We need a dial pressure gauge for heating, water and compressed-air systems, with its connection in the middle of the back. Installers and maintenance crews read it across a plant room. It covers 0 to 2.5 MPa, readable to 0.05 MPa and right within 1.5% of full scale. It works all day at three quarters of scale and must survive surges 30% over full scale without losing its setting. Rooms run from -60 to +60 °C and the water reaches 100 °C. They're dusty, so nothing 1 mm thick may get inside (IP40).

It screws into a G1/2 port and seals on a flat gasket. The connection follows ISO 228 G1/2 B and EN 837-1: stem 20 mm long, 17.5 mm sealing face, 6 mm spigot 3 mm long, and a square for the fitter's 22 mm spanner. Fitters are rough, so tightening mustn't upset the reading. We have a clear circle of 120 mm and 80 mm of depth from stem end to front. Please aim for 400 g, because the pipe carries it and pipes shake. A technician with a screwdriver should be able to open it, correct the reading and close it again.

Plan on 50,000 a year. It's a mid-priced product: cost counts, but a gauge that drifts comes back to us. We're an ordinary instrument maker with presses, lathes, mills, gear cutting, moulding, painting and assembly benches. The usual suppliers of castings, forgings, springs, glass, rubber, plating and standard hardware are within reach.

## Design

**What 1.5% means inside the gauge**

Full scale is 2.5 MPa, steady duty about 1.9 MPa and the surge 3.25 MPa. The allowed error is 0.0375 MPa. Whatever senses the pressure has to repeat within that, without friction, and the fitter's spanner must not reach it.

**Sensing 2.5 MPa without a seal that rubs**

A 10 mm piston on a spring would give 2.5 × 78.5 = 196 N. The whole error allowance is then 2.9 N, which a sliding seal can easily use up. A 50 mm diaphragm has no rubbing seal, but it pushes with 2.5 × 1,963 = 4.9 kN and needs a heavy clamped flange, with 400 g for the entire gauge.

A curved, flattened tube needs neither. Pressure rounds its section and the curve opens. I use phosphor bronze, 14 × 4 mm with a 0.8 mm wall, bent to a 36 mm radius over 255°. I estimate 3.8° of opening at full scale. The tip is 46.9 mm from the point it turns about, so it moves 46.9 × 0.066 = 3.1 mm. Estimated stress is 264 MPa at full scale and 343 MPa at the surge, against a yield of about 520 MPa. These figures are still to be tested.

**One brass backbone, with the case hung on it**

The movement could be screwed to the case. But the tip travels only about 3 mm, so a dent that shifts the movement 0.1 mm costs 3% of scale, twice the allowance. The socket therefore carries the tube and the movement, and the case only hangs on it by two screws. The 22 mm square is part of the socket, so spanner torque passes straight into the thread.

The stem is central but the tube's root lies near the bottom, so the socket has a leg down to a foot. A 3.7 mm bore meets a 3.2 mm cross drilling, which is plugged at its outer end and opens into the tube through a 2 mm port. A block big enough for the socket, 24 × 55 × 58 mm, would weigh about 0.64 kg, more than the whole gauge. At this volume a hot forging in CW617N is the better start. It asks for 3° of draft, round corners and 1 mm of stock on the fitting faces.

The tube is soldered into the foot, and a milled brass cap is soldered 4 mm over its free end. At the surge that lap carries at most 3.25 × 14 × 4 = 182 N over about 131 mm², or 1.4 MPa in shear.

**Turning 3 mm into 270°**

A 270° scale on an 82 mm circle spaces the 0.05 MPa divisions 3.9 mm apart. A crank on the pointer spindle cannot do it, because it goes from one dead centre to the other in about half a turn. So the tip pulls a link, the link turns a toothed sector by a 7.2 mm tail, and the sector drives a 14-tooth pinion. The sector is cut as part of a 158-tooth wheel, so the ratio is 11.3 and 270° of pointer needs 24° of sector. That takes 2 × 7.2 × sin 12° = 3.0 mm, which suits the tube. Link and tail stand nearly square at mid-scale, which keeps the scale even.

Both shafts run on 1.96 mm pivots in 2.00 mm reamed holes. A hairspring, wound half a turn at rest, keeps the link taut and the same tooth flanks in contact, so play does not appear as error. Nothing is oiled, so there is no oil to stiffen at -60 °C.

**Stopping the surge before the gears**

If the tube pushed on freely, the link and teeth would follow it. A finger on the front plate instead catches the head of the link screw when the pointer is 30° past the last mark, at 111% of scale. The link and teeth take none of the rest, which passes through the plates and columns into the socket.

At the other end a pin holds the pointer at true zero, with the zero mark drawn there, and the tube rests unloaded. A pin 4° higher would hold the pointer back until 4/270 × 2.5 = 0.037 MPa, the whole error allowance, and its zero mark would leave no room for the one at 0.05 MPa.

**A front that opens with a screwdriver**

A rolled-over bezel is cheap and dust-tight, but opening it destroys it. Here the bezel slides over the case on two open slots, and two side screws clamp it. The slot ends set the squeeze on a foam ring, from 1.5 to 1.0 mm, which holds the 2 mm glass on the case rim. The pointer sits on a 1:10 taper, so it can be pulled off and reset. With the gauge off its pipe, two more screws free the case, giving access to a loop in the sector's tail that is bent to correct the span.

**How the rest is made**

- The case is drawn from 1 mm half-hard aluminium, 3003-H14, and the bezel from 0.5 mm DC01 steel; both are then painted. Drawing asks for generous radii and sloped recess walls.
- Plates, link and sector are stamped from brass; pivot holes are reamed afterwards, and sector and pinion are hobbed.
- Arbor and pinion are nickel silver. They are turned from bar, as are the brass collet and dial bush.
- Columns, rivet, link screw, plug, stop pin and pointer hub are cold headed, which wastes little brass.
- Dial and pointer are pressed aluminium. The dial is 0.6 mm thick, dished 4.5 mm, and clamped on the movement clear of case and glass. Its sunk marks are inked black. Its figures, 0 to 2.5 in steps of 0.5, and the unit MPa are printed on the paint in the same black, inside the marks; the model doesn't show this print yet.
- The tube is rolled to its curve and the hairspring coiled, and both are heat set. The glass is scored and ground, the foam die cut.
- The dial nut and the case, bezel and movement screws are bought.

**Order of assembly**

1. Solder plug and tube to the socket, and the cap to the tube; wash and leak-test.
2. Build the movement between its plates, winding the hairspring as the sector is meshed.
3. Peg and screw the movement to the socket, then connect the link.
4. Fit dial and nut. Against a master gauge, press on the pointer, then set span and overload finger.
5. Pass the stem through the case and fit two screws.
6. Lay foam and glass in the bezel, slide it on and tighten its screws.

**Check against the brief**

- Range of 0 to 2.5 MPa: met on the dial; the tube's opening, which has to match it, is to be tested.
- Reading to 0.05 MPa: met. Marks stand 3.9 mm apart all the way from zero. Legibility across a plant room is to be tested with the figures printed.
- Error within 1.5%: missed in the coldest and hottest rooms. Bronze stiffens by about 0.04% per °C of cooling, so a gauge set at 20 °C reads 80 × 0.04 = 3.2% low at full scale and -60 °C, and 40 × 0.04 = 1.6% high at +60 °C. The linkage must get a bimetal compensator; the error is then to be tested. With the pin at true zero, the bottom of the scale keeps its allowance.
- Steady duty and 30% surge: to be tested, including the finger and the solder.
- -60 to +60 °C, water at 100 °C: to be tested. Water swells by 9% as it freezes and could strain the tube, so frost protection has to be settled with the buyer.
- IP40: met. The widest gap is 0.5 mm, between bezel and case pushed to one side.
- Port, gasket face and 22 mm square: met, with a G1/2 B stem of 20 mm, a 17.5 mm face and a 6 × 3 mm spigot.
- Tightening without upsetting the reading: to be tested; the spanner loads only the socket.
- 120 mm circle, 80 mm depth: met, at 105.8 mm over the bezel screw heads and 71.5 mm.
- Shaking pipes: to be tested, above all the pointer's taper and the screws.
- 400 g: not shown yet. The sum gives about 395 g for the gauge as drawn. A case of 0.8 mm steel would weigh 105 g and bring the gauge to 455 g. One of 0.5 mm steel would save about 40 g and still miss, and I expect it to yield under a hand's push. The case is therefore 1 mm aluminium, half-hard because soft sheet can yield as easily: 105 × 1/0.8 × 2.7/7.85 = 45 g, and 455 − 105 + 45 = 395 g. That leaves 5 g for the blow-out plug, restrictor and compensator, which are still to come; anything beyond it must come off the socket. The case's drawing, its strength under that push, its hold on the bezel screws and the gauge's finished weight have to be tested.
- Opening with a screwdriver: met, by two side screws. Correcting the reading: to be tested, since the pointer must come off its taper by hand.
- 50,000 a year: the processes suit it; output is to be tested.
- Mid-priced: not costed; parts and assembly have to be priced before release.

Other points stay open. The bezel screws hold in 1 mm of aluminium, which is two threads in a metal softer than steel. If repeated opening strips them, the case must get pressed-in nuts. The case has no blow-out vent and the socket no restrictor, so this is not a safety-pattern gauge: a tube bursting on air could blow the glass at the reader. That protection is missed. The case back must get a blow-out plug and the socket's bore a restrictor, sized together by a burst test so that the case vents before the glass lets go. Media that attack copper alloys are excluded. A strained or leaking tube is not repaired.

The model that follows has no blow-out plug, restrictor or compensator yet. Please hold its release until all three are in and the gauge has passed the tests named above, the burst test among them.

design.py (build123d, millimetres) builds the pieces and their assembly, and ends with product, the parts list, where each made piece names the folder of its shop programs. Its other words: bodies: what moves as one, the first standing still; joins: how the copies of a body hold; joints: a tree, each at 0 in the pose drawn; holds_by: the pair that keeps a setting, or hand, or load; stops: copies that meet at the end of a range; loops: pins that close a linkage; couples: gears, screws, belts and cables; springs: their two ends; order: each copy with the way it comes from, and how far; show: about six seconds of the product at work; stands: false if it is held, hung or bolted down; mounted: what a wall, door or bench holds; tube: a soft hose that may be pinched shut; flexes: a piece that bends as the hinge; yearly: how many are made in a year; spec: the ratings, loads, sizes and flows of such a product.

FILE: design.py
"""Centre-back Bourdon gauge, 100 mm, 0 to 2.5 MPa, G1/2 B.

Sizes are given as seen on the dial: x to the right, y up, z from the back of the case toward the window.
"""
from math import acos, cos, degrees, pi, radians, sin, tan

from build123d import *


# Case, bezel, window
SHEET, BEZEL_T, DEPTH, PAINT_ROOM = 1, 0.5, 35.5, 0.05
CASE_D, CASE_CORNER = 99.5, 4
RECESS_W, RECESS_TOP, RECESS_BOTTOM, RECESS_ARC, RECESS_CORNER = 28, 15.5, -34, 45, 4
RECESS_DEPTH, RECESS_SLOPE, RECESS_BLEND = 2.8, 40, 3.2
STEM_HOLE = 22.4
BEZEL_D, BEZEL_H, BEZEL_CORNER, BEZEL_OPENING = 101, 18, 2, 91
BEZEL_SLOT, BEZEL_SCREW_D, BEZEL_SCREW_Z, BEZEL_PILOT = 3.8, 3, 22, 2.6  # the screws roll their own threads in the pilots
WINDOW_D, WINDOW_T = 99.3, 2
CUSHION_D, CUSHION_BORE, CUSHION_T, CUSHION_FITTED = 98.6, 92.4, 1.5, 1  # foam ring under the bezel's lip
CASE_SCREW_D, CASE_SCREW_PITCH, CASE_SCREW_HOLE, MOVEMENT_SCREW_D, SCREW_L = 3.5, 0.6, 3.9, 3, 6
CASE_SCREWS = [(side * 4.5, -15.3) for side in (-1, 1)]

# Dial and pointer
DIAL_D, DIAL_T, DISH, DISH_FLOOR_D, DISH_SLOPE, DISH_BLEND = 96, 0.6, 4.5, 86, 35, 1.8
DIAL_HOLE, DIAL_ROOM = 6.2, 1  # the movement carries the dial, clear of case and window
SWEEP, DIVISIONS, SCALE_R, TICK_W, TICK_DEPTH = 270, 50, 41, 0.5, 0.15
SHORT_TICK, LONG_TICK, MAIN_TICK, BOLD_W, ZERO_W = 4.5, 6.5, 8.5, 1.4, 4
REST = 90 + SWEEP / 2  # the stop pin holds the pointer here, at true zero
POINTER_T, POINTER_Z, POINTER_L, POINTER_ROOT, POINTER_TIP, POINTER_EYE = 0.5, 29.6, 39, 3.2, 0.6, 8.4
VANE_L, VANE_CROWN, VANE_W, VANE_FLANK, VANE_CORNER = 18.2, 1.2, 12.8, 32, 1.5
HUB_HEAD_D, HUB_HEAD_T, HUB_SEAT, HUB_D, HUB_L, POINTER_HOLE = 6.4, 0.6, 4, 3.2, 2, 4.2
NOSE_D, NOSE_TAPER, NOSE_GRIP = 1.7, 1 / 10, 0.02  # a thumb seats the hub on the spindle's taper
STOP_R, STOP_D, STOP_H, STOP_HOLE = 32.5, 2.4, 4.2, 2.6

# Dial bush: the spindle's front bearing, on which a nut under the pointer's eye clamps the dial
BUSH_D, BUSH_HOLE, BUSH_BORE, BEARING_L, THRUST_D, THRUST_L = 9, 6, 4, 2, 4, 0.3
NUT_THREAD, NUT_PITCH, NUT_D, NUT_T, NUT_SLOT, LAND_L, RELIEF_D, RELIEF_L = 6, 0.5, 8, 2, 1, 0.5, 5.3, 0.7

# Socket: ISO 228 G1/2 B with the sealing face and spigot of EN 837-1
THREAD_D, THREAD_PITCH, THREAD_MINOR = 20.955, 1.814, 18.631
STEM_END, STEM_L, SEAL_D, SEAL_L, SPIGOT_D, SPIGOT_L = -36, 20, 17.5, 3, 6, 3
BORE = 3.7  # no finer drill reaches the passage
NECK_D, NECK_L, STEM_CHAMFER = 18, 1.5, 0.5
SQUARE, SQUARE_CORNER, SHOULDER_SLOPE = 22, 0.8, 30
DRAFT, STOCK, FORGE_R = 3, 1, 2  # forged head, leg and foot inside the case
HEAD_Z, PAD_Z, FOOT_Z, LEG_W = 10.8, 13.5, 22, 16
PAD_TOP, PAD_BOTTOM, FOOT_TOP, FOOT_BOTTOM = -7.5, -30, -30.5, -42
PASSAGE_D, PASSAGE_L, PORT_D, PLUG_SEAT, PLUG_L, SOLDER_GAP = 3.2, 41.8, 2, 4, 3.5, 0.1  # drillings
MOVEMENT_SCREWS = [(side * 5, -21.5) for side in (-1, 1)]
PEGS, PEG_D, PEG_H, PEG_HOLE, PEG_DEPTH = [(0, -10.5), (0, -25.5)], 2.45, 0.6, 2.5, 1  # they locate the movement

# Bourdon tube of hard-drawn CuSn8 (yield 520 MPa, twice its stress at full scale), and its tip piece
TUBE_R, TUBE_W, TUBE_T, TUBE_WALL, TUBE_EDGE, TUBE_Z = 36, 14, 4, 0.8, 1.9, 12.5
TUBE_ROOT, TUBE_ARC, TUBE_LEAD = 255, 255, 6  # 2.5 MPa opens the arc by 3.8 degrees
CAP_W, CAP_L, CAP_LAP, CAP_END, CAP_SCREW, CAP_TAPPED, CAP_DRILLED = 6, 16, 4, 5, 2.6, 4.5, 6

# Movement, its own x from the pinion to the sector's arbor
MODULE, PINION_TEETH, WHEEL_TEETH, SECTOR_TEETH, SHIFT, BACKLASH = 0.3, 14, 158, 23, 0.3, 0.02
CENTRES, MOVEMENT_ANGLE = 25.85, -45
OVERRUN, ARM_W, FINGER_L = 30, 4, 9  # the front plate's finger stops the tube's tip with the pointer so far past full scale
BANK, BANK_R = 7, 11  # unlinked, the sector comes to rest on the second column, so far below zero
PLATE_T, PLATE_GAP, PLATE_EDGE, PLATE_SCREW_HOLE, END_PLAY = 1, 8, 4, 3.4, 0.2
HAIR_COLUMN, COLUMN_D, TENON_D, TENON_HOLE = (-13, -3), 4, 2.5, 2.6
PIVOT_HOLE, PIVOT_PLAY, PIVOT_L, SHAFT_D, PINION_L, TIGHT = 2, 0.04, 1.5, 3, 2.4, 0.03
STRIP, ARBOR_D, SECTOR_HOLE, SECTOR_HUB, SECTOR_ARM, FAN_FROM, FAN_TO, TAIL = 0.8, 4.8, 3.8, 7, 4.5, 14, 21, 7.2
LOOP_W, LOOP_DEPTH, LOOP_WEB = 8, 5, 1.8
LINK_L, LINK_T, LINK_W, LINK_HOLE, LINK_PLAY, EYE_D = 21, 0.6, 2.4, 3, 0.05, 5
RIVET_HEAD_D, RIVET_HEAD_T, RIVET_D, RIVET_HOLE = 4.4, 0.7, 1.6, 1.7
LINK_SCREW_D, LINK_SCREW_PITCH, LINK_SCREW_L, LINK_SCREW_HEAD, SLOT_W, SLOT_DEPTH = 2, 0.4, 3.5, 2.4, 0.5, 0.7
STAKE_LIP, STAKE_T, BREAK = 0.8, 0.4, 0.2
COLLET_D, COLLET_FLANGE, COLLET_SEAT = 5.5, 1.4, 4.7
HAIR_T, HAIR_W, HAIR_PITCH, HAIR_TURNS, HAIR_HOOK = 0.15, 0.6, 1, 9, 120

UP = (Align.CENTER, Align.CENTER, Align.MIN)


def polar(radius, angle):
    return Vector(radius, 0).rotate(Axis.Z, angle)


def bearing(way):
    return Vector(1, 0).get_signed_angle(way, Vector(0, 0, 1))


def corner(a, b, opposite):
    """The angle of a triangle between sides a and b."""
    return degrees(acos((a * a + b * b - opposite * opposite) / (2 * a * b)))


# Levels
SEAT_Z = RECESS_DEPTH + SHEET
WINDOW_Z = DEPTH - BEZEL_T - CUSHION_FITTED - WINDOW_T
CUSHION_Z = WINDOW_Z + WINDOW_T - (CUSHION_T - CUSHION_FITTED) / 2
CASE_H = WINDOW_Z - PAINT_ROOM
DIAL_Z = WINDOW_Z - DIAL_ROOM - DIAL_T - DISH
SHOULDER_Z = STEM_END + STEM_L
PASSAGE_Z = TUBE_Z - (TUBE_W - TUBE_T) / 2
COLUMN_Z = PAD_Z + PLATE_T
FRONT_Z = COLUMN_Z + PLATE_GAP
SECTOR_Z = TUBE_Z + CAP_L / 2 - STRIP
PINION_Z = SECTOR_Z + (STRIP - PINION_L) / 2
HAIR_Z = PINION_Z - COLLET_FLANGE - HAIR_W / 2  # the collet is pressed home against the teeth
BUSH_Z, DIAL_GAP = FRONT_Z - STAKE_T - THRUST_L, DIAL_Z - FRONT_Z - PLATE_T
HUB_Z, HUB_TOP = POINTER_Z - STAKE_T - HUB_L, POINTER_Z + POINTER_T + HUB_HEAD_T
NOSE_Z = HUB_Z - (PIVOT_HOLE - PIVOT_PLAY - NOSE_D - NOSE_GRIP) / NOSE_TAPER  # the taper runs out into the pivot, with no shoulder

# The pointer runs from the stop pin to a little past full scale
BLADE_AT_STOP = POINTER_ROOT + (POINTER_TIP - POINTER_ROOT) * STOP_R / POINTER_L
STOP = polar(STOP_R, REST) + polar((BLADE_AT_STOP + STOP_D) / 2, REST + 90)
TO_FULL_SCALE = REST - 90 + SWEEP / 2
TRAVEL = TO_FULL_SCALE + OVERRUN

# Linkage: the tube's end turns about the centroid of its arc
TUBE_END = TUBE_ROOT - TUBE_ARC
ROOT = polar(TUBE_R, TUBE_ROOT) + polar(TUBE_LEAD, TUBE_ROOT + 90)
ROOT_PLANE = Plane(ROOT + (0, 0, TUBE_Z), x_dir=(0, 0, 1), z_dir=polar(1, TUBE_ROOT - 90))
CAP = polar(TUBE_R, TUBE_END) + polar(CAP_LAP, TUBE_END - 90)
TIP_PIN = CAP + polar(CAP_SCREW, TUBE_END - 90)
FLEX_CENTRE = polar(TUBE_R * sin(radians(TUBE_ARC / 2)) / radians(TUBE_ARC / 2), TUBE_ROOT - TUBE_ARC / 2)
RATIO = WHEEL_TEETH / PINION_TEETH
SWING = TRAVEL / RATIO
FAN_HALF = SECTOR_TEETH * 180 / WHEEL_TEETH
ARBOR = polar(CENTRES, MOVEMENT_ANGLE)
SECTOR_ANGLE = MOVEMENT_ANGLE + 180 - SWING / 2
PINION_ANGLE = MOVEMENT_ANGLE + 180 / PINION_TEETH + TRAVEL / 2
TAIL_ANGLE = bearing(TIP_PIN - ARBOR) - corner((TIP_PIN - ARBOR).length, TAIL, LINK_L)
TAIL_PIN = ARBOR + polar(TAIL, TAIL_ANGLE)
LINK_EYES = [(LINK_PLAY / 2, 0), (LINK_L - LINK_PLAY / 2, 0)]
BANKED = SECTOR_ANGLE - MOVEMENT_ANGLE - BANK
COLUMNS = [Vector(HAIR_COLUMN), Vector(CENTRES, 0) + polar(BANK_R, BANKED) + polar((SECTOR_ARM + COLUMN_D) / 2, BANKED - 90)]


def on_plate(at):
    """A place on the dial, in the movement's own axes."""
    return Vector(at).rotate(Axis.Z, -MOVEMENT_ANGLE)


def linkage(turn):
    """How far the tube has opened, and the link has swung on its tip, when the pointer has turned so far."""
    arm, reach = TIP_PIN - FLEX_CENTRE, ARBOR + polar(TAIL, TAIL_ANGLE + turn / RATIO) - FLEX_CENTRE
    return {"tube": bearing(reach) + corner(reach.length, arm.length, LINK_L) - bearing(arm),
            "link": corner(arm.length, LINK_L, reach.length) - corner(arm.length, LINK_L, (TAIL_PIN - FLEX_CENTRE).length)}


# Hairspring: half turns from the collet out to a hook, which is soldered round the first column
HOOK_R = (COLUMN_D + SOLDER_GAP + HAIR_T) / 2
HAIR_CROSSINGS = [(COLLET_SEAT + HAIR_T) / 2 + max(k - 1, 0) * HAIR_PITCH / 2 for k in range(2 * HAIR_TURNS + 1)]
HAIR_CROSSINGS.append(HOOK_R - HAIR_COLUMN[0])
HAIR_RADII = [(a + b) / 2 for a, b in zip(HAIR_CROSSINGS, HAIR_CROSSINGS[1:])]

# Round pieces: where they start along z, then (diameter, length) step by step
STAKED_RIVET, STAKED_TENON = (RIVET_D + STAKE_LIP, STAKE_T), (TENON_D + STAKE_LIP, STAKE_T)
PIVOT, LINK_PIVOT = (PIVOT_HOLE - PIVOT_PLAY, PIVOT_L), (LINK_HOLE - LINK_PLAY, LINK_T + 2 * END_PLAY)
COLUMN_STEPS = -PLATE_T - STAKE_T, [STAKED_TENON, (TENON_D, PLATE_T), (COLUMN_D, PLATE_GAP), (TENON_D, PLATE_T), STAKED_TENON]
RIVET_STEPS = -STAKE_T, [STAKED_RIVET, (RIVET_D, STRIP), LINK_PIVOT, (RIVET_HEAD_D, RIVET_HEAD_T)]
LINK_SCREW_STEPS = -LINK_SCREW_L, [(LINK_SCREW_D, LINK_SCREW_L), LINK_PIVOT, (RIVET_HEAD_D, LINK_SCREW_HEAD)]
STOP_STEPS = -STAKE_T, [STAKED_TENON, (TENON_D, PLATE_T), (COLUMN_D, DIAL_GAP), (STOP_D, DIAL_T + STOP_H)]
BUSH_STEPS = BUSH_Z - FRONT_Z, [
    (THRUST_D, THRUST_L), (BUSH_HOLE + STAKE_LIP, STAKE_T), (BUSH_HOLE + TIGHT, PLATE_T), (BUSH_D, DIAL_GAP),
    (NUT_THREAD, LAND_L), (RELIEF_D, RELIEF_L), (NUT_THREAD, DIAL_T + NUT_T - LAND_L - RELIEF_L)]
HUB_STEPS = HUB_Z - POINTER_Z, [(HUB_D, HUB_L), (HUB_SEAT + STAKE_LIP, STAKE_T), (HUB_SEAT, POINTER_T), (HUB_HEAD_D, HUB_HEAD_T)]
COLLET_STEPS = -HAIR_W / 2 - STAKE_T, [(COLLET_D, STAKE_T), (COLLET_SEAT, HAIR_W), (COLLET_D, COLLET_FLANGE)]
ARBOR_STEPS = END_PLAY - PIVOT_L, [
    PIVOT, (ARBOR_D, SECTOR_Z - COLUMN_Z - END_PLAY), (SECTOR_HOLE + TIGHT, STRIP), (SECTOR_HOLE + STAKE_LIP, STAKE_T),
    (SHAFT_D, FRONT_Z - END_PLAY - SECTOR_Z - STRIP - STAKE_T), PIVOT]
SPINDLE_STEPS = END_PLAY - PIVOT_L, [PIVOT, (SHAFT_D + TIGHT, BUSH_Z - COLUMN_Z - 2 * END_PLAY), (PIVOT[0], NOSE_Z - BUSH_Z + END_PLAY)]

# The taper's two ends (radius, z), in the hub and on the spindle
HUB_BORE = [((NOSE_D - (z - HUB_Z) * NOSE_TAPER) / 2, z - POINTER_Z) for z in (HUB_Z, HUB_TOP)]
NOSE = [((NOSE_D + NOSE_GRIP - (z - HUB_Z) * NOSE_TAPER) / 2, z - COLUMN_Z) for z in (NOSE_Z, HUB_TOP)]

# The stem's turned outline (radius, z), from the spigot to the corners of the square
FLANK = (THREAD_D - NECK_D) / 2
SEAL_Z = STEM_END + SPIGOT_L
THREAD_Z = SEAL_Z + SEAL_L
CONE_R = 0.75 * SQUARE
STEM_OUTLINE = [
    (SPIGOT_D / 2 - STEM_CHAMFER, STEM_END), (SPIGOT_D / 2, STEM_END + STEM_CHAMFER),
    (SPIGOT_D / 2, SEAL_Z - BREAK), (SPIGOT_D / 2 + BREAK, SEAL_Z),
    (SEAL_D / 2 - STEM_CHAMFER, SEAL_Z), (SEAL_D / 2, SEAL_Z + STEM_CHAMFER), (SEAL_D / 2, THREAD_Z),
    (NECK_D / 2, THREAD_Z), (THREAD_D / 2, THREAD_Z + FLANK), (THREAD_D / 2, SHOULDER_Z - NECK_L - FLANK),
    (NECK_D / 2, SHOULDER_Z - NECK_L), (NECK_D / 2, SHOULDER_Z),
    (CONE_R, SHOULDER_Z + (CONE_R - NECK_D / 2) * tan(radians(SHOULDER_SLOPE)))]


def stepped(z, steps):
    """A round piece along z."""
    with BuildPart() as part:
        for d, length in steps:
            with Locations((0, 0, z)):
                Cylinder(d / 2, length, align=UP)
            z += length
    return part.part


def taper(wide, narrow):
    with BuildPart() as part:
        with Locations((0, 0, wide[1])):
            Cone(wide[0], narrow[0], narrow[1] - wide[1], align=UP)
    return part.part


def end_edges(part):
    faces = part.faces().sort_by(Axis.Z)
    return [faces[0].outer_wire().edge(), faces[-1].outer_wire().edge()]


def tip_radius(teeth, shift):
    return MODULE * (teeth / 2 + 1 + shift)


def root_radius(teeth, shift):
    return tip_radius(teeth, shift) - 2.25 * MODULE


def tooth(teeth, shift):
    """One 20 degree involute tooth along +x."""
    pressure = radians(20)
    base, tip, sunk = MODULE * teeth / 2 * cos(pressure), tip_radius(teeth, shift), root_radius(teeth, shift) - MODULE / 10
    flank = []
    for k in range(5):
        radius = max(base, sunk) + (tip - max(base, sunk)) * k / 4
        roll = acos(base / radius)
        half = (pi / 2 + 2 * shift * tan(pressure) - BACKLASH / MODULE) / teeth + tan(pressure) - pressure - tan(roll) + roll
        flank.append(polar(radius, degrees(half)))
    with BuildSketch() as sketch:
        with BuildLine():
            Line((0, 0) if base > sunk else (sunk - MODULE, 0), flank[0])
            Spline(flank)
            mirror(about=Plane.XZ)
            RadiusArc(flank[-1], (flank[-1].X, -flank[-1].Y), tip)
        make_face()
    return sketch.sketch


def case_form(inset, top):
    """The solid cup: its outside at inset 0, its inside at inset SHEET."""
    with BuildPart() as part:
        with Locations((0, 0, inset)):
            Cylinder(CASE_D / 2 - inset, top - inset, align=UP)
        fillet(end_edges(part)[0], CASE_CORNER - inset)
        wider = inset * tan(radians(45 - RECESS_SLOPE / 2))
        with BuildSketch(Plane.XY.offset(RECESS_DEPTH + inset)) as floor:
            with Locations((0, RECESS_TOP + wider)):
                Rectangle(RECESS_W + 2 * wider, CASE_D, align=(Align.CENTER, Align.MAX))
            with Locations((0, RECESS_BOTTOM + RECESS_ARC)):
                Circle(RECESS_ARC + wider, mode=Mode.INTERSECT)
            fillet(floor.vertices(), RECESS_CORNER + wider)
        extrude(amount=-RECESS_DEPTH, mode=Mode.SUBTRACT)
        walls = part.faces().filter_by(lambda face: abs(face.center().Z - inset - RECESS_DEPTH / 2) < 0.01)
        draft(walls, Plane.XY.offset(RECESS_DEPTH + inset), -RECESS_SLOPE)
        fillet(part.faces().sort_by(Axis.Z)[0].inner_wires()[0].edges(), RECESS_BLEND - inset)
        fillet(part.faces().filter_by(Plane.XY).sort_by(Axis.Z)[1].edges(), RECESS_BLEND - SHEET + inset)
    return part.part


def make_case():
    with BuildPart() as part:
        add(case_form(0, CASE_H))
        add(case_form(SHEET, DEPTH), mode=Mode.SUBTRACT)
        with BuildSketch():
            RectangleRounded(STEM_HOLE, STEM_HOLE, SQUARE_CORNER)
            with Locations(CASE_SCREWS):
                Circle(CASE_SCREW_HOLE / 2)
        extrude(amount=SEAT_Z, mode=Mode.SUBTRACT)
        with Locations((0, 0, BEZEL_SCREW_Z)):
            Cylinder(BEZEL_PILOT / 2, BEZEL_D, rotation=(0, 90, 0), mode=Mode.SUBTRACT)
    return part.part


def bezel_form(inset, height):
    """The solid cap, its front at z = 0."""
    with BuildPart() as part:
        with Locations((0, 0, -height)):
            Cylinder(BEZEL_D / 2 - inset, height - inset, align=UP)
        fillet(end_edges(part)[1], BEZEL_CORNER - inset)
    return part.part


def make_bezel():
    with BuildPart() as part:
        add(bezel_form(0, BEZEL_H))
        add(bezel_form(BEZEL_T, BEZEL_H), mode=Mode.SUBTRACT)
        Hole(BEZEL_OPENING / 2)
        with BuildSketch(Plane.YZ):  # pushed home, the slots' ends meet the screws and set the cushion's squeeze
            SlotCenterPoint((0, -BEZEL_H), (0, BEZEL_SCREW_Z + PAINT_ROOM - (BEZEL_SLOT - BEZEL_SCREW_D) / 2 - DEPTH), BEZEL_SLOT)
        extrude(amount=BEZEL_D, both=True, mode=Mode.SUBTRACT)
    return part.part


def make_window():
    with BuildPart() as part:
        Cylinder(WINDOW_D / 2, WINDOW_T, align=UP)
    return part.part


def make_cushion():
    with BuildPart() as part:
        Cylinder(CUSHION_D / 2, CUSHION_T, align=UP)
        Hole(CUSHION_BORE / 2)
    return part.part


def dial_form(inset, radius):
    """All that lies before the dial's back (inset 0) or its face (inset DIAL_T)."""
    foot = DISH_FLOOR_D / 2 + (DIAL_T - inset) * tan(radians(45 - DISH_SLOPE / 2))
    brim = foot + DISH * tan(radians(DISH_SLOPE))
    with BuildPart() as part:
        with BuildSketch(Plane.XZ) as section:
            Polygon((0, inset), (foot, inset), (brim, DISH + inset), (radius, DISH + inset), (radius, 4 * DISH), (0, 4 * DISH), align=None)
            fillet(section.vertices().sort_by_distance((foot, inset))[0], DISH_BLEND + DIAL_T - inset)
            fillet(section.vertices().sort_by_distance((brim, DISH + inset))[0], DISH_BLEND + inset)
        revolve(axis=Axis.Z)
    return part.part


def stroke(start, end, width=TICK_W, across=(0,)):
    """Flat-bottomed grooves, running inward from the scale's outer circle at x = 0."""
    with BuildPart() as part:
        with BuildSketch(Plane.YZ.offset(-end)):
            with Locations([(y, DIAL_T - TICK_DEPTH / 2) for y in across]):
                Trapezoid(width, TICK_DEPTH, 45, rotation=180)
        extrude(amount=end - start)
    return part.part


def scale_marks():
    """The ticks, as they are sunk into the dial's face."""
    short, long = stroke(0, SHORT_TICK), stroke(0, LONG_TICK)
    bold = stroke(SHORT_TICK, MAIN_TICK, BOLD_W)
    pair = [side * (BOLD_W - TICK_W) / 2 for side in (-1, 1)]
    zero = stroke(0, SHORT_TICK, across=pair) + bold + stroke(SHORT_TICK, LONG_TICK, ZERO_W)
    with BuildPart() as part:
        with PolarLocations(SCALE_R, 1, REST):
            add(zero)
        for k in range(1, DIVISIONS + 1):
            with PolarLocations(SCALE_R, 1, 90 + SWEEP / 2 - k * SWEEP / DIVISIONS):
                add(short if k % 2 else long if k % 10 else short + bold)
    return part.part


def make_dial():
    with BuildPart() as part:
        add(dial_form(0, DIAL_D / 2))
        add(dial_form(DIAL_T, DIAL_D / 2), mode=Mode.SUBTRACT)
        add(scale_marks(), mode=Mode.SUBTRACT)
        with BuildSketch():
            Circle(DIAL_HOLE / 2)
            with Locations(STOP):
                Circle(STOP_HOLE / 2)
        extrude(amount=DIAL_T, mode=Mode.SUBTRACT)
    return part.part


def make_dial_bush(steps=BUSH_STEPS):
    with BuildPart() as part:
        add(stepped(*steps))
        chamfer(end_edges(part)[1], BREAK)
        with Locations((0, 0, steps[0] + BEARING_L)):
            Cylinder(BUSH_BORE / 2, BUSH_D, align=UP, mode=Mode.SUBTRACT)
        Hole(PIVOT_HOLE / 2)
    return part.part


def make_dial_nut():
    with BuildPart() as part:
        Cylinder(NUT_D / 2, NUT_T, align=UP)
        Hole(NUT_THREAD / 2)
        with PolarLocations(NUT_D / 2, 2):
            Box(NUT_SLOT, NUT_SLOT, NUT_T, align=UP, mode=Mode.SUBTRACT)
    return part.part


def make_stop_pin(steps=STOP_STEPS):
    """It stands on the front plate, props the dial and keys it against turning."""
    with BuildPart() as part:
        add(stepped(*steps))
        fillet(end_edges(part)[1], BREAK)
    return part.part


def make_pointer():
    with BuildPart() as part:
        with BuildSketch() as blade:
            neck, wing = (-POINTER_ROOT, POINTER_ROOT / 2), (VANE_CROWN - VANE_L, VANE_W / 2)
            with BuildLine():
                Polyline((POINTER_L, 0), (POINTER_L, POINTER_TIP / 2), (0, POINTER_ROOT / 2), neck)
                RadiusArc(neck, wing, VANE_FLANK)
                mirror(about=Plane.XZ)
                ThreePointArc(wing, (-VANE_L, 0), (wing[0], -wing[1]))
            make_face()
            fillet(blade.vertices().group_by(Axis.X)[0], VANE_CORNER)
            Circle(POINTER_EYE / 2)
            Circle(POINTER_HOLE / 2, mode=Mode.SUBTRACT)
        extrude(amount=POINTER_T)
    return part.part


def make_hub(steps=HUB_STEPS):
    with BuildPart() as part:
        add(stepped(*steps))
        add(taper(*HUB_BORE), mode=Mode.SUBTRACT)
    return part.part


def forged_leg():
    """Head, leg and foot as the dies leave them; they part at x = 0."""
    head, lean = SQUARE / 2 + STOCK, tan(radians(DRAFT))
    crown, stock, end = head * (1 + lean), STOCK + LEG_W / 2 * lean, SHOULDER_Z - STOCK
    with BuildPart() as part:
        with BuildSketch(Plane.YZ) as side:
            Polygon((FOOT_BOTTOM, SEAT_Z - stock), (-crown, SEAT_Z - stock), (-crown, end), (crown, end), (crown, HEAD_Z), (PAD_TOP, HEAD_Z),
                    (PAD_TOP, PAD_Z + stock), (FOOT_TOP, PAD_Z + stock), (FOOT_TOP, FOOT_Z), (FOOT_BOTTOM, FOOT_Z), align=None)
            fillet(side.vertices(), FORGE_R)
        extrude(amount=head, both=True, taper=DRAFT)
        with BuildSketch() as waist:
            Polygon((LEG_W / 2, 2 * FOOT_BOTTOM), (head, 2 * FOOT_BOTTOM), (head, -SQUARE / 2), (LEG_W / 2, -crown - STOCK), align=None)
            fillet(waist.vertices().group_by(Axis.X)[0], FORGE_R)
            mirror(about=Plane.YZ)
        extrude(amount=FOOT_Z, both=True, mode=Mode.SUBTRACT)
    return part.part


def make_socket():
    with BuildPart() as stem:
        with BuildSketch(Plane.XZ):
            Polygon((0, STEM_END), *STEM_OUTLINE, (CONE_R, SEAT_Z), (0, SEAT_Z), align=None)
        revolve(axis=Axis.Z)
        with BuildSketch(Plane.XY.offset(STEM_END)):
            RectangleRounded(SQUARE, SQUARE, SQUARE_CORNER)
        extrude(amount=SEAT_Z - STEM_END, mode=Mode.INTERSECT)
    with BuildPart() as part:
        add(forged_leg())
        split(bisect_by=Plane.XY.offset(SEAT_Z))
        add(stem)
        with Locations((0, PAD_BOTTOM, PAD_Z)):
            Box(2 * SQUARE, -FOOT_TOP, FOOT_Z, align=(Align.CENTER, Align.MIN, Align.MIN), mode=Mode.SUBTRACT)
        with Locations(Pos(Z=STEM_END) * Rot(X=180)):
            CounterSinkHole(BORE / 2, BORE / 2 + BREAK, PASSAGE_Z - STEM_END, 90)
        with Locations(Pos(0, FOOT_BOTTOM, PASSAGE_Z) * Rot(X=90)):
            CounterBoreHole(PASSAGE_D / 2, PLUG_SEAT / 2, PLUG_L, PASSAGE_L)
        with BuildSketch(ROOT_PLANE):
            RectangleRounded(TUBE_W + 2 * SOLDER_GAP, TUBE_T + 2 * SOLDER_GAP, TUBE_EDGE + SOLDER_GAP)
        extrude(amount=2 * TUBE_LEAD, mode=Mode.SUBTRACT)
        with Locations(ROOT_PLANE.location * Pos(PASSAGE_Z - TUBE_Z, 0)):
            Hole(PORT_D / 2, ROOT.X / ROOT_PLANE.z_dir.X)
        with Locations(CASE_SCREWS):
            with Locations((0, 0, SEAT_Z)):
                Cylinder(CASE_SCREW_D / 2, PAD_Z, align=UP, mode=Mode.SUBTRACT)
        with Locations(MOVEMENT_SCREWS):
            Hole(MOVEMENT_SCREW_D / 2)
        with Locations([(*at, PAD_Z) for at in PEGS]):
            Hole(PEG_HOLE / 2, PEG_DEPTH)
    return part.part


def make_plug():
    with BuildPart() as part:
        Cylinder((PLUG_SEAT - SOLDER_GAP) / 2, PLUG_L, align=UP)
    return part.part


def make_bourdon_tube():
    with BuildPart() as part:
        with BuildLine():
            lead = Line(ROOT, polar(TUBE_R, TUBE_ROOT))
            coil = JernArc(lead @ 1, lead % 1, TUBE_R, -TUBE_ARC)
            Line(coil @ 1, coil @ 1 + (coil % 1) * CAP_LAP)
        with BuildSketch(ROOT_PLANE.shift_origin(ROOT)):
            RectangleRounded(TUBE_W, TUBE_T, TUBE_EDGE)
            offset(amount=-TUBE_WALL, mode=Mode.SUBTRACT)
        sweep()
    return part.part


def make_tip_piece():
    """A closed cap that laps the tube's end all round, from -y; tapped for the link screw."""
    with BuildPart() as part:
        with Locations((0, (CAP_LAP - CAP_END) / 2)):
            Box(CAP_W, CAP_LAP + CAP_END, CAP_L)
        with BuildSketch(Plane.ZX):
            RectangleRounded(TUBE_W + 2 * SOLDER_GAP, TUBE_T + 2 * SOLDER_GAP, TUBE_EDGE + SOLDER_GAP)
        extrude(amount=CAP_LAP, mode=Mode.SUBTRACT)
        with Locations((0, -CAP_SCREW, CAP_L / 2)):
            CounterBoreHole((LINK_SCREW_D - LINK_SCREW_PITCH) / 2, LINK_SCREW_D / 2, CAP_TAPPED, CAP_DRILLED)
            CounterSinkHole(LINK_SCREW_D / 2, (LINK_SCREW_D + LINK_SCREW_PITCH) / 2, CAP_TAPPED, 90)
    return part.part


def make_link():
    """The hairspring keeps it taut, so each pivot bears on the far side of its eye."""
    with BuildPart() as part:
        with BuildSketch() as outline:
            Rectangle(LINK_L, LINK_W, align=(Align.MIN, Align.CENTER))
            with Locations(LINK_EYES):
                Circle(EYE_D / 2)
                Circle(LINK_HOLE / 2, mode=Mode.SUBTRACT)
            fillet(outline.vertices().filter_by(lambda v: abs(v.Y) > LINK_W / 4), LINK_W / 2)
        extrude(amount=LINK_T)
    return part.part


def make_link_screw():
    with BuildPart() as part:
        add(stepped(*LINK_SCREW_STEPS))
        fillet(end_edges(part)[1], BREAK)
        with Locations(part.faces().sort_by(Axis.Z)[-1].center()):
            Box(RIVET_HEAD_D, SLOT_W, 2 * SLOT_DEPTH, mode=Mode.SUBTRACT)
    return part.part


def make_link_rivet(steps=RIVET_STEPS):
    with BuildPart() as part:
        add(stepped(*steps))
        fillet(end_edges(part)[1], BREAK)
    return part.part


def sector_blank(radius):
    """The sector with a plain rim about +x; the loop in its tail is bent to set the span."""
    with BuildSketch() as tail:
        with Locations((TAIL + LOOP_WEB / 2 - LOOP_W / 2, 0)):
            SlotCenterToCenter(2 * LOOP_DEPTH, LOOP_W, rotation=90)
            SlotCenterToCenter(2 * LOOP_DEPTH, LOOP_W - 2 * LOOP_WEB, rotation=90, mode=Mode.SUBTRACT)
        split(bisect_by=Plane.XZ)
        Circle(SECTOR_HUB / 2)
        with Locations((TAIL, 0)):
            Circle(EYE_D / 2)
            Circle(RIVET_HOLE / 2, mode=Mode.SUBTRACT)
    with BuildSketch() as sketch:
        with BuildLine():
            Polyline((0, 0), (0, SECTOR_ARM / 2), (FAN_FROM, SECTOR_ARM / 2), polar(FAN_TO, FAN_HALF), polar(radius, FAN_HALF))
            mirror(about=Plane.XZ)
            CenterArc((0, 0), radius, -FAN_HALF, 2 * FAN_HALF)
        make_face()
        add(tail, rotation=TAIL_ANGLE - SECTOR_ANGLE)
        Circle(SECTOR_HOLE / 2, mode=Mode.SUBTRACT)
    return sketch.sketch


def make_sector():
    with BuildPart() as part:
        with BuildSketch():
            add(sector_blank(root_radius(WHEEL_TEETH, -SHIFT)))
            with PolarLocations(0, SECTOR_TEETH, 180 / WHEEL_TEETH - FAN_HALF, 2 * FAN_HALF):
                add(tooth(WHEEL_TEETH, -SHIFT))
        extrude(amount=STRIP)
    return part.part


def make_arbor(steps=ARBOR_STEPS):
    with BuildPart() as part:
        add(stepped(*steps))
        chamfer(end_edges(part), BREAK)
    return part.part


def make_pinion():
    with BuildPart() as part:
        add(stepped(*SPINDLE_STEPS))
        add(taper(*NOSE))
        chamfer(end_edges(part), BREAK)
        with BuildSketch(Plane.XY.offset(PINION_Z - COLUMN_Z)):
            Circle(root_radius(PINION_TEETH, SHIFT))
            with PolarLocations(0, PINION_TEETH):
                add(tooth(PINION_TEETH, SHIFT))
        extrude(amount=PINION_L)
    return part.part


def back_plate_blank():
    screws = [on_plate(at) for at in MOVEMENT_SCREWS]
    with BuildSketch() as sketch:
        Polygon(COLUMNS[0], screws[0], on_plate(PEGS[1]), (CENTRES, 0), COLUMNS[1], align=None)
        offset(amount=PLATE_EDGE)
        for d, places in ((PIVOT_HOLE, [(0, 0), (CENTRES, 0)]), (TENON_HOLE, COLUMNS), (PLATE_SCREW_HOLE, screws)):
            with Locations(places):
                Circle(d / 2, mode=Mode.SUBTRACT)
    return sketch.sketch


def make_back_plate():
    with BuildPart() as part:
        extrude(back_plate_blank(), PLATE_T)
        for at in PEGS:  # half-sheared
            with Locations(on_plate(at) - (0, 0, PEG_H)):
                Cylinder(PEG_D / 2, PEG_H, align=UP)
                with Locations((0, 0, PLATE_T)):
                    Cylinder(PEG_D / 2, PEG_H, align=UP, mode=Mode.SUBTRACT)
    return part.part


def make_front_plate():
    """One arm carries the stop pin; the other ends in the overload finger, which meets the link screw's head."""
    reach = (TIP_PIN - FLEX_CENTRE).rotate(Axis.Z, linkage(TRAVEL)["tube"])
    finger = FLEX_CENTRE + reach + polar((RIVET_HEAD_D + ARM_W) / 2, bearing(reach) + 90)
    knee, end = (on_plate(finger + polar(along, bearing(reach))) for along in (-FINGER_L, ARM_W / 4))
    with BuildPart() as part:
        with BuildSketch():
            Polygon(COLUMNS[0], (CENTRES, 0), COLUMNS[1], align=None)
            offset(amount=PLATE_EDGE)
            Circle(BUSH_HOLE / 2 + PLATE_EDGE)
            SlotCenterPoint(on_plate(STOP) / 2, on_plate(STOP), ARM_W)
            with Locations(on_plate(STOP)):
                Circle(PLATE_EDGE)
            with BuildLine(mode=Mode.PRIVATE) as arm:
                FilletPolyline(COLUMNS[1], knee, end, radius=ARM_W)
            SlotArc(arm.wire(), ARM_W)
            offset(amount=PLATE_T)  # out and back, which rounds the inside corners
            offset(amount=-PLATE_T)
            for d, places in ((BUSH_HOLE, [(0, 0)]), (PIVOT_HOLE, [(CENTRES, 0)]), (TENON_HOLE, [*COLUMNS, on_plate(STOP)])):
                with Locations(places):
                    Circle(d / 2, mode=Mode.SUBTRACT)
        extrude(amount=PLATE_T)
    return part.part


def make_column(steps=COLUMN_STEPS):
    with BuildPart() as part:
        add(stepped(*steps))
        fillet(end_edges(part), BREAK)
    return part.part


def make_collet(steps=COLLET_STEPS):
    """Its rim is staked over the hairspring's first turn."""
    with BuildPart() as part:
        add(stepped(*steps))
        with Locations((0, 0, PINION_Z - HAIR_Z)):
            CounterSinkHole(SHAFT_D / 2, SHAFT_D / 2 + BREAK, counter_sink_angle=90)
    return part.part


def make_hairspring():
    with BuildPart() as part:
        with BuildLine():
            at, way = (HAIR_CROSSINGS[0], 0), (0, 1)
            for radius in HAIR_RADII:
                turn = JernArc(at, way, radius, 180)
                at, way = turn @ 1, turn % 1
            tail = Line(at, (at.X, HAIR_COLUMN[1]))
            JernArc(tail @ 1, way, HOOK_R, HAIR_HOOK)
        with BuildSketch(Plane.XZ):
            with Locations((HAIR_CROSSINGS[0], 0)):
                Rectangle(HAIR_T, HAIR_W)
        sweep()
    return part.part


def pan_screw(d, length, head_d, head_h, point=0):
    with BuildPart() as part:
        Cylinder(head_d / 2, head_h, align=UP)
        fillet(end_edges(part)[1], 0.55 * head_h)
        with Locations((0, 0, -length)):
            Cylinder(d / 2, length, align=UP)
        if point:
            chamfer(end_edges(part)[0], 0.1 * d, point, reference=part.faces().sort_by(Axis.Z)[0])
        for plane in (Plane.XZ, Plane.YZ):
            with BuildSketch(plane):
                Polygon((-0.6 * d, head_h), (-d / 6, head_h / 4), (d / 6, head_h / 4), (0.6 * d, head_h), align=None)
            extrude(amount=d / 7, both=True, mode=Mode.SUBTRACT)
    return part.part


def make_case_screw():
    return pan_screw(CASE_SCREW_D, SCREW_L, head_d=7, head_h=2.6)


def make_bezel_screw():
    return pan_screw(BEZEL_SCREW_D, SCREW_L, head_d=5.6, head_h=2.4, point=1.5)


def make_movement_screw():
    return pan_screw(MOVEMENT_SCREW_D, SCREW_L, head_d=5.6, head_h=2.4)


# The gauge hangs by its stem, which points along +x
GAUGE = Plane((0, 0, BEZEL_D / 2), x_dir=(0, -1, 0), z_dir=(-1, 0, 0)).location
MOVEMENT = GAUGE * Rot(Z=MOVEMENT_ANGLE)
FRONT, BACK = [-1, 0, 0], [1, 0, 0]


def place(z, at=(0, 0), angle=0):
    return GAUGE * Pos(Vector(at) + (0, 0, z)) * Rot(Z=angle)


def point(z, at=(0, 0)):
    return list(place(z, at).position)


def way(angle):
    return [0, -cos(radians(angle)), sin(radians(angle))]


if __name__ == "__main__":
    column = make_column()
    case_screw, bezel_screw, movement_screw = make_case_screw(), make_bezel_screw(), make_movement_screw()
    assembly = Compound(children=[
        GAUGE * make_socket(),  # Socket-1
        place(PASSAGE_Z, (0, FOOT_BOTTOM)) * Rot(X=-90) * make_plug(),  # Plug-1
        place(TUBE_Z) * make_bourdon_tube(),  # Bourdon tube-1
        place(TUBE_Z, CAP, TUBE_END) * make_tip_piece(),  # Tip piece-1
        place(SECTOR_Z + STRIP + END_PLAY, TAIL_PIN, bearing(TIP_PIN - TAIL_PIN)) * make_link(),  # Link-1
        place(SECTOR_Z + STRIP, TIP_PIN) * make_link_screw(),  # Link screw-1
        place(SECTOR_Z, TAIL_PIN) * make_link_rivet(),  # Link rivet-1
        place(SECTOR_Z, ARBOR, SECTOR_ANGLE) * make_sector(),  # Sector-1
        place(COLUMN_Z, ARBOR) * make_arbor(),  # Arbor-1
        place(COLUMN_Z, angle=PINION_ANGLE) * make_pinion(),  # Pinion-1
        place(HAIR_Z) * make_collet(),  # Collet-1
        MOVEMENT * Pos(Z=HAIR_Z) * make_hairspring(),  # Hairspring-1
        MOVEMENT * Pos(Z=PAD_Z) * make_back_plate(),  # Back plate-1
        MOVEMENT * Pos(Z=FRONT_Z) * make_front_plate(),  # Front plate-1
        *[MOVEMENT * Pos(at.X, at.Y, COLUMN_Z) * column for at in COLUMNS],  # Column
        *[place(COLUMN_Z, at) * movement_screw for at in MOVEMENT_SCREWS],  # Movement screw
        GAUGE * make_case(),  # Case-1
        *[place(RECESS_DEPTH, at) * Rot(X=180) * case_screw for at in CASE_SCREWS],  # Case screw
        place(DIAL_Z) * make_dial(),  # Dial-1
        place(FRONT_Z) * make_dial_bush(),  # Dial bush-1
        place(DIAL_Z + DIAL_T) * make_dial_nut(),  # Dial nut-1
        place(FRONT_Z, STOP) * make_stop_pin(),  # Stop pin-1
        place(POINTER_Z, angle=REST) * make_pointer(),  # Pointer-1
        place(POINTER_Z) * make_hub(),  # Hub-1
        place(WINDOW_Z) * make_window(),  # Window-1
        place(CUSHION_Z) * make_cushion(),  # Cushion-1
        place(DEPTH) * make_bezel(),  # Bezel-1
        *[place(BEZEL_SCREW_Z, polar(BEZEL_D / 2, side), side) * Rot(Y=90) * bezel_screw for side in (0, 180)],  # Bezel screw
    ])


def made(name, material, finish, **more):
    return {name: {"folder": name.lower().replace(" ", "_"), "material": material, "finish": finish, **more}}


product = {
    "name": "Centre-back Bourdon pressure gauge, 100 mm, 0 to 2.5 MPa",
    "yearly": 50000,
    "pieces": {
        **made("Socket", "brass CW617N", "brass", threads=[
            {"male": True, "d": THREAD_D, "pitch": THREAD_PITCH, "from": [0, 0, THREAD_Z], "to": [0, 0, SHOULDER_Z - NECK_L]}]),
        **made("Plug", "brass C260", "brass"),
        **made("Bourdon tube", "phosphor bronze", "bronze", flexible=True),
        **made("Tip piece", "brass C360", "brass", threads=[
            {"male": False, "d": LINK_SCREW_D, "pitch": LINK_SCREW_PITCH,
             "from": [0, -CAP_SCREW, CAP_L / 2], "to": [0, -CAP_SCREW, CAP_L / 2 - CAP_TAPPED]}]),
        **made("Link", "brass C260", "brass"),
        **made("Link rivet", "brass C260", "brass", set=True),
        **made("Link screw", "brass C260", "brass", threads=[
            {"male": True, "d": LINK_SCREW_D, "pitch": LINK_SCREW_PITCH, "from": [0, 0, 0], "to": [0, 0, -LINK_SCREW_L]}]),
        **made("Sector", "brass C260", "brass"),
        **made("Arbor", "nickel silver", "nickel", set=True),
        **made("Pinion", "nickel silver", "nickel"),
        **made("Collet", "brass C260", "brass", set=True),
        **made("Hairspring", "phosphor bronze", "bronze", flexible=True),
        **made("Back plate", "brass C260", "brass"),
        **made("Front plate", "brass C260", "brass"),
        **made("Column", "brass C260", "brass", set=True),
        **made("Case", "aluminium 3003-H14", "#2b2a2c paint"),
        **made("Dial", "aluminium 3003-H14", "white paint"),
        **made("Dial bush", "brass C260", "brass", set=True),
        **made("Stop pin", "brass C260", "brass", set=True),
        **made("Pointer", "aluminium 5052-H32", "black paint"),
        **made("Hub", "brass C260", "brass", set=True),
        **made("Window", "soda-lime glass", "clear"),
        **made("Cushion", "foam", "black rubber"),  # closed-cell EPDM sponge
        **made("Bezel", "steel DC01", "#2b2a2c paint"),
        "Dial nut": {"bought": "slotted round nut M6 x 0.5, 8 x 2", "material": "brass", "finish": "nickel", "grams": 0.4,
                     "threads": [{"male": False, "d": NUT_THREAD, "pitch": NUT_PITCH, "from": [0, 0, 0], "to": [0, 0, NUT_T]}]},
        "Movement screw": {"bought": "ISO7045 M3x6"},
        "Bezel screw": {"bought": "thread-rolling pan head screw M3 x 6, DIN 7500 C", "material": "steel", "finish": "nickel", "grams": 0.7,
                        "threads": [{"male": True, "d": BEZEL_SCREW_D, "pitch": -0.5, "from": [0, 0, 0], "to": [0, 0, -SCREW_L]}]},
        "Case screw": {"bought": "cross-recessed pan head screw M3.5 x 6", "material": "steel", "finish": "nickel", "grams": 1,
                       "threads": [{"male": True, "d": CASE_SCREW_D, "pitch": CASE_SCREW_PITCH, "from": [0, 0, 0], "to": [0, 0, -SCREW_L]}]},
    },
    "bodies": {
        "frame": ["Socket-1"],
        "tip": ["Tip piece-1", "Link screw-1"],
        "link": ["Link-1"],
        "sector": ["Sector-1", "Arbor-1", "Link rivet-1"],
        "pointer": ["Pinion-1", "Collet-1", "Hairspring-1", "Hub-1", "Pointer-1"],  # only the hairspring's inner end turns
    },
    "joins": [
        ["Plug-1", "Socket-1", "solder"], ["Bourdon tube-1", "Socket-1", "solder"], ["Tip piece-1", "Bourdon tube-1", "solder"],
        ["Link rivet-1", "Sector-1", "stake"], ["Arbor-1", "Sector-1", "stake"],
        ["Collet-1", "Pinion-1", "press"], ["Hairspring-1", "Collet-1", "stake"],
        ["Hub-1", "Pinion-1", "press"],  # a self-holding taper, pushed on until it grips and pulled off to set zero
        *[[f"Column-{k}", f"{side} plate-1", "stake"] for k in (1, 2) for side in ("Back", "Front")],
        ["Hub-1", "Pointer-1", "stake"], ["Stop pin-1", "Front plate-1", "stake"], ["Dial bush-1", "Front plate-1", "stake"],
    ],
    "joints": [
        # The tube has no hinge: it bends all along its arc, which moves its tip as this one would
        {"name": "tube", "type": "hinge", "on": "frame", "moves": "tip", "at": point(TUBE_Z, FLEX_CENTRE), "axis": FRONT,
         "range": [0, linkage(TRAVEL)["tube"]], "flexes": "Bourdon tube-1", "holds_by": "load"},
        {"name": "link", "type": "hinge", "on": "tip", "moves": "link", "at": point(SECTOR_Z + STRIP, TIP_PIN), "axis": FRONT,
         "range": [linkage(TRAVEL)["link"], 0]},
        {"name": "sector", "type": "hinge", "on": "frame", "moves": "sector", "at": point(SECTOR_Z, ARBOR), "axis": FRONT, "range": [0, SWING]},
        {"name": "pointer", "type": "hinge", "on": "frame", "moves": "pointer", "at": point(SECTOR_Z), "axis": BACK, "range": [0, TRAVEL]},
    ],
    "loops": [{"between": ["link", "sector"], "at": point(SECTOR_Z + STRIP, TAIL_PIN), "axis": FRONT}],
    "couples": [{"follows": "pointer", "drive": "sector", "ratio": RATIO, "between": ["Pinion-1", "Sector-1"]}],
    "stops": [{"joint": "pointer", "at": 0, "between": ["Pointer-1", "Stop pin-1"]},
              {"joint": "tube", "at": linkage(TRAVEL)["tube"], "between": ["Link screw-1", "Front plate-1"]}],
    "springs": [{"copy": "Bourdon tube-1", "from": ["frame", point(TUBE_Z, ROOT)], "to": ["tip", point(TUBE_Z, CAP)]},
                {"copy": "Hairspring-1", "from": ["frame", list((MOVEMENT * Pos(-HAIR_CROSSINGS[-1], HAIR_COLUMN[1], HAIR_Z)).position)],
                 "to": ["pointer", point(HAIR_Z, polar(HAIR_CROSSINGS[0], MOVEMENT_ANGLE))]}],
    "order": [
        {"put": ["Socket-1"]},
        {"put": ["Plug-1"], "from": way(-90), "travel": 10},
        # While both ends are soldered, a jig in the peg holes holds the tip piece by its tapped hole
        {"put": ["Bourdon tube-1"], "path": [[8 * v for v in way(TUBE_ROOT - 90)], [-30, 0, 0]]},
        {"put": ["Tip piece-1"], "from": way(TUBE_END - 90), "travel": 10},
        {"group": "sector", "steps": [
            {"put": ["Sector-1"]},
            {"put": ["Arbor-1"], "from": BACK, "travel": 10},
            {"put": ["Link-1"], "from": FRONT, "travel": 10},
            {"put": ["Link rivet-1"], "from": FRONT, "travel": 10}]},
        {"group": "spring", "steps": [{"put": ["Hairspring-1"]}, {"put": ["Collet-1"], "from": FRONT, "travel": 5}]},
        {"group": "spindle", "steps": [{"put": ["Pinion-1"]}, {"put": ["@spring"], "from": BACK, "travel": 10}]},
        {"group": "bridge", "steps": [{"put": ["Front plate-1"]}, {"put": ["Dial bush-1", "Stop pin-1"], "from": FRONT, "travel": 10}]},
        {"group": "movement", "steps": [
            {"put": ["Back plate-1"]},
            {"put": ["Column-1", "Column-2"], "from": FRONT, "travel": 10},  # staked behind before the hairspring is soldered on
            {"put": ["@spindle"], "from": FRONT, "travel": 20},
            {"put": ["@sector"], "from": FRONT, "travel": 20},  # meshed with the hairspring wound half a turn at zero
            {"put": ["@bridge"], "from": FRONT, "travel": 15}]},
        {"put": ["@movement"], "from": FRONT, "travel": 20},
        {"put": ["Movement screw-1", "Movement screw-2"], "from": FRONT, "travel": 25},
        {"put": ["Link screw-1"], "from": FRONT, "travel": 10},
        {"put": ["Dial-1"], "from": FRONT, "travel": 15},
        {"put": ["Dial nut-1"], "from": FRONT, "travel": 10},
        {"group": "hand", "steps": [{"put": ["Pointer-1"]}, {"put": ["Hub-1"], "from": FRONT, "travel": 10}]},
        # Uncased, against a master gauge: the pointer goes on at 0.5 MPa, the loop is bent for span and the finger for overload
        {"put": ["@hand"], "from": FRONT, "travel": 15},
        {"put": ["Case-1"], "from": BACK, "travel": 75},
        {"put": ["Case screw-1", "Case screw-2"], "from": BACK, "travel": 45},
        {"group": "front", "steps": [
            {"put": ["Bezel-1"]},
            {"put": ["Cushion-1"], "from": BACK, "travel": 25},
            {"put": ["Window-1"], "from": BACK, "travel": 25}]},
        {"put": ["@front"], "from": FRONT, "travel": 25},
        {"put": ["Bezel screw-1"], "from": way(0), "travel": 15},
        {"put": ["Bezel screw-2"], "from": way(180), "travel": 15},
    ],
    "show": [{"move": {"tube": share * linkage(TO_FULL_SCALE)["tube"]}, "seconds": 2} for share in (0.6, 1, 0)],
    "stands": False,
    "mounted": ["Socket-1"],
    "spec": {
        "size": [DEPTH - STEM_END, None, BEZEL_D], "bar": 25, "ip": 40, "range_c": [-60, 60],
        "grams": 395,
        "mates": [["Socket-1", "G1/2", point(SEAL_Z), BACK]],
        "wetted": ["Socket-1", "Plug-1", "Bourdon tube-1", "Tip piece-1"], "meets": ["water", "air"],
        "loads": [{"in": "Bourdon tube-1", "bar": 32.5}, {"in": "Socket-1", "bar": 32.5}],  # 130% of scale
        "work": [{"drive": "tube", "by": "fluid", "out": "pointer", "travel": TRAVEL}],
        # Nothing flows through: "out" lies inside the tube's shut end
        "flows": [{"of": "water", "bar": 25, "in": point(STEM_END + 1), "out": point(TUBE_Z, polar(TUBE_R, TUBE_END)), "bore": 2}],
    },
}
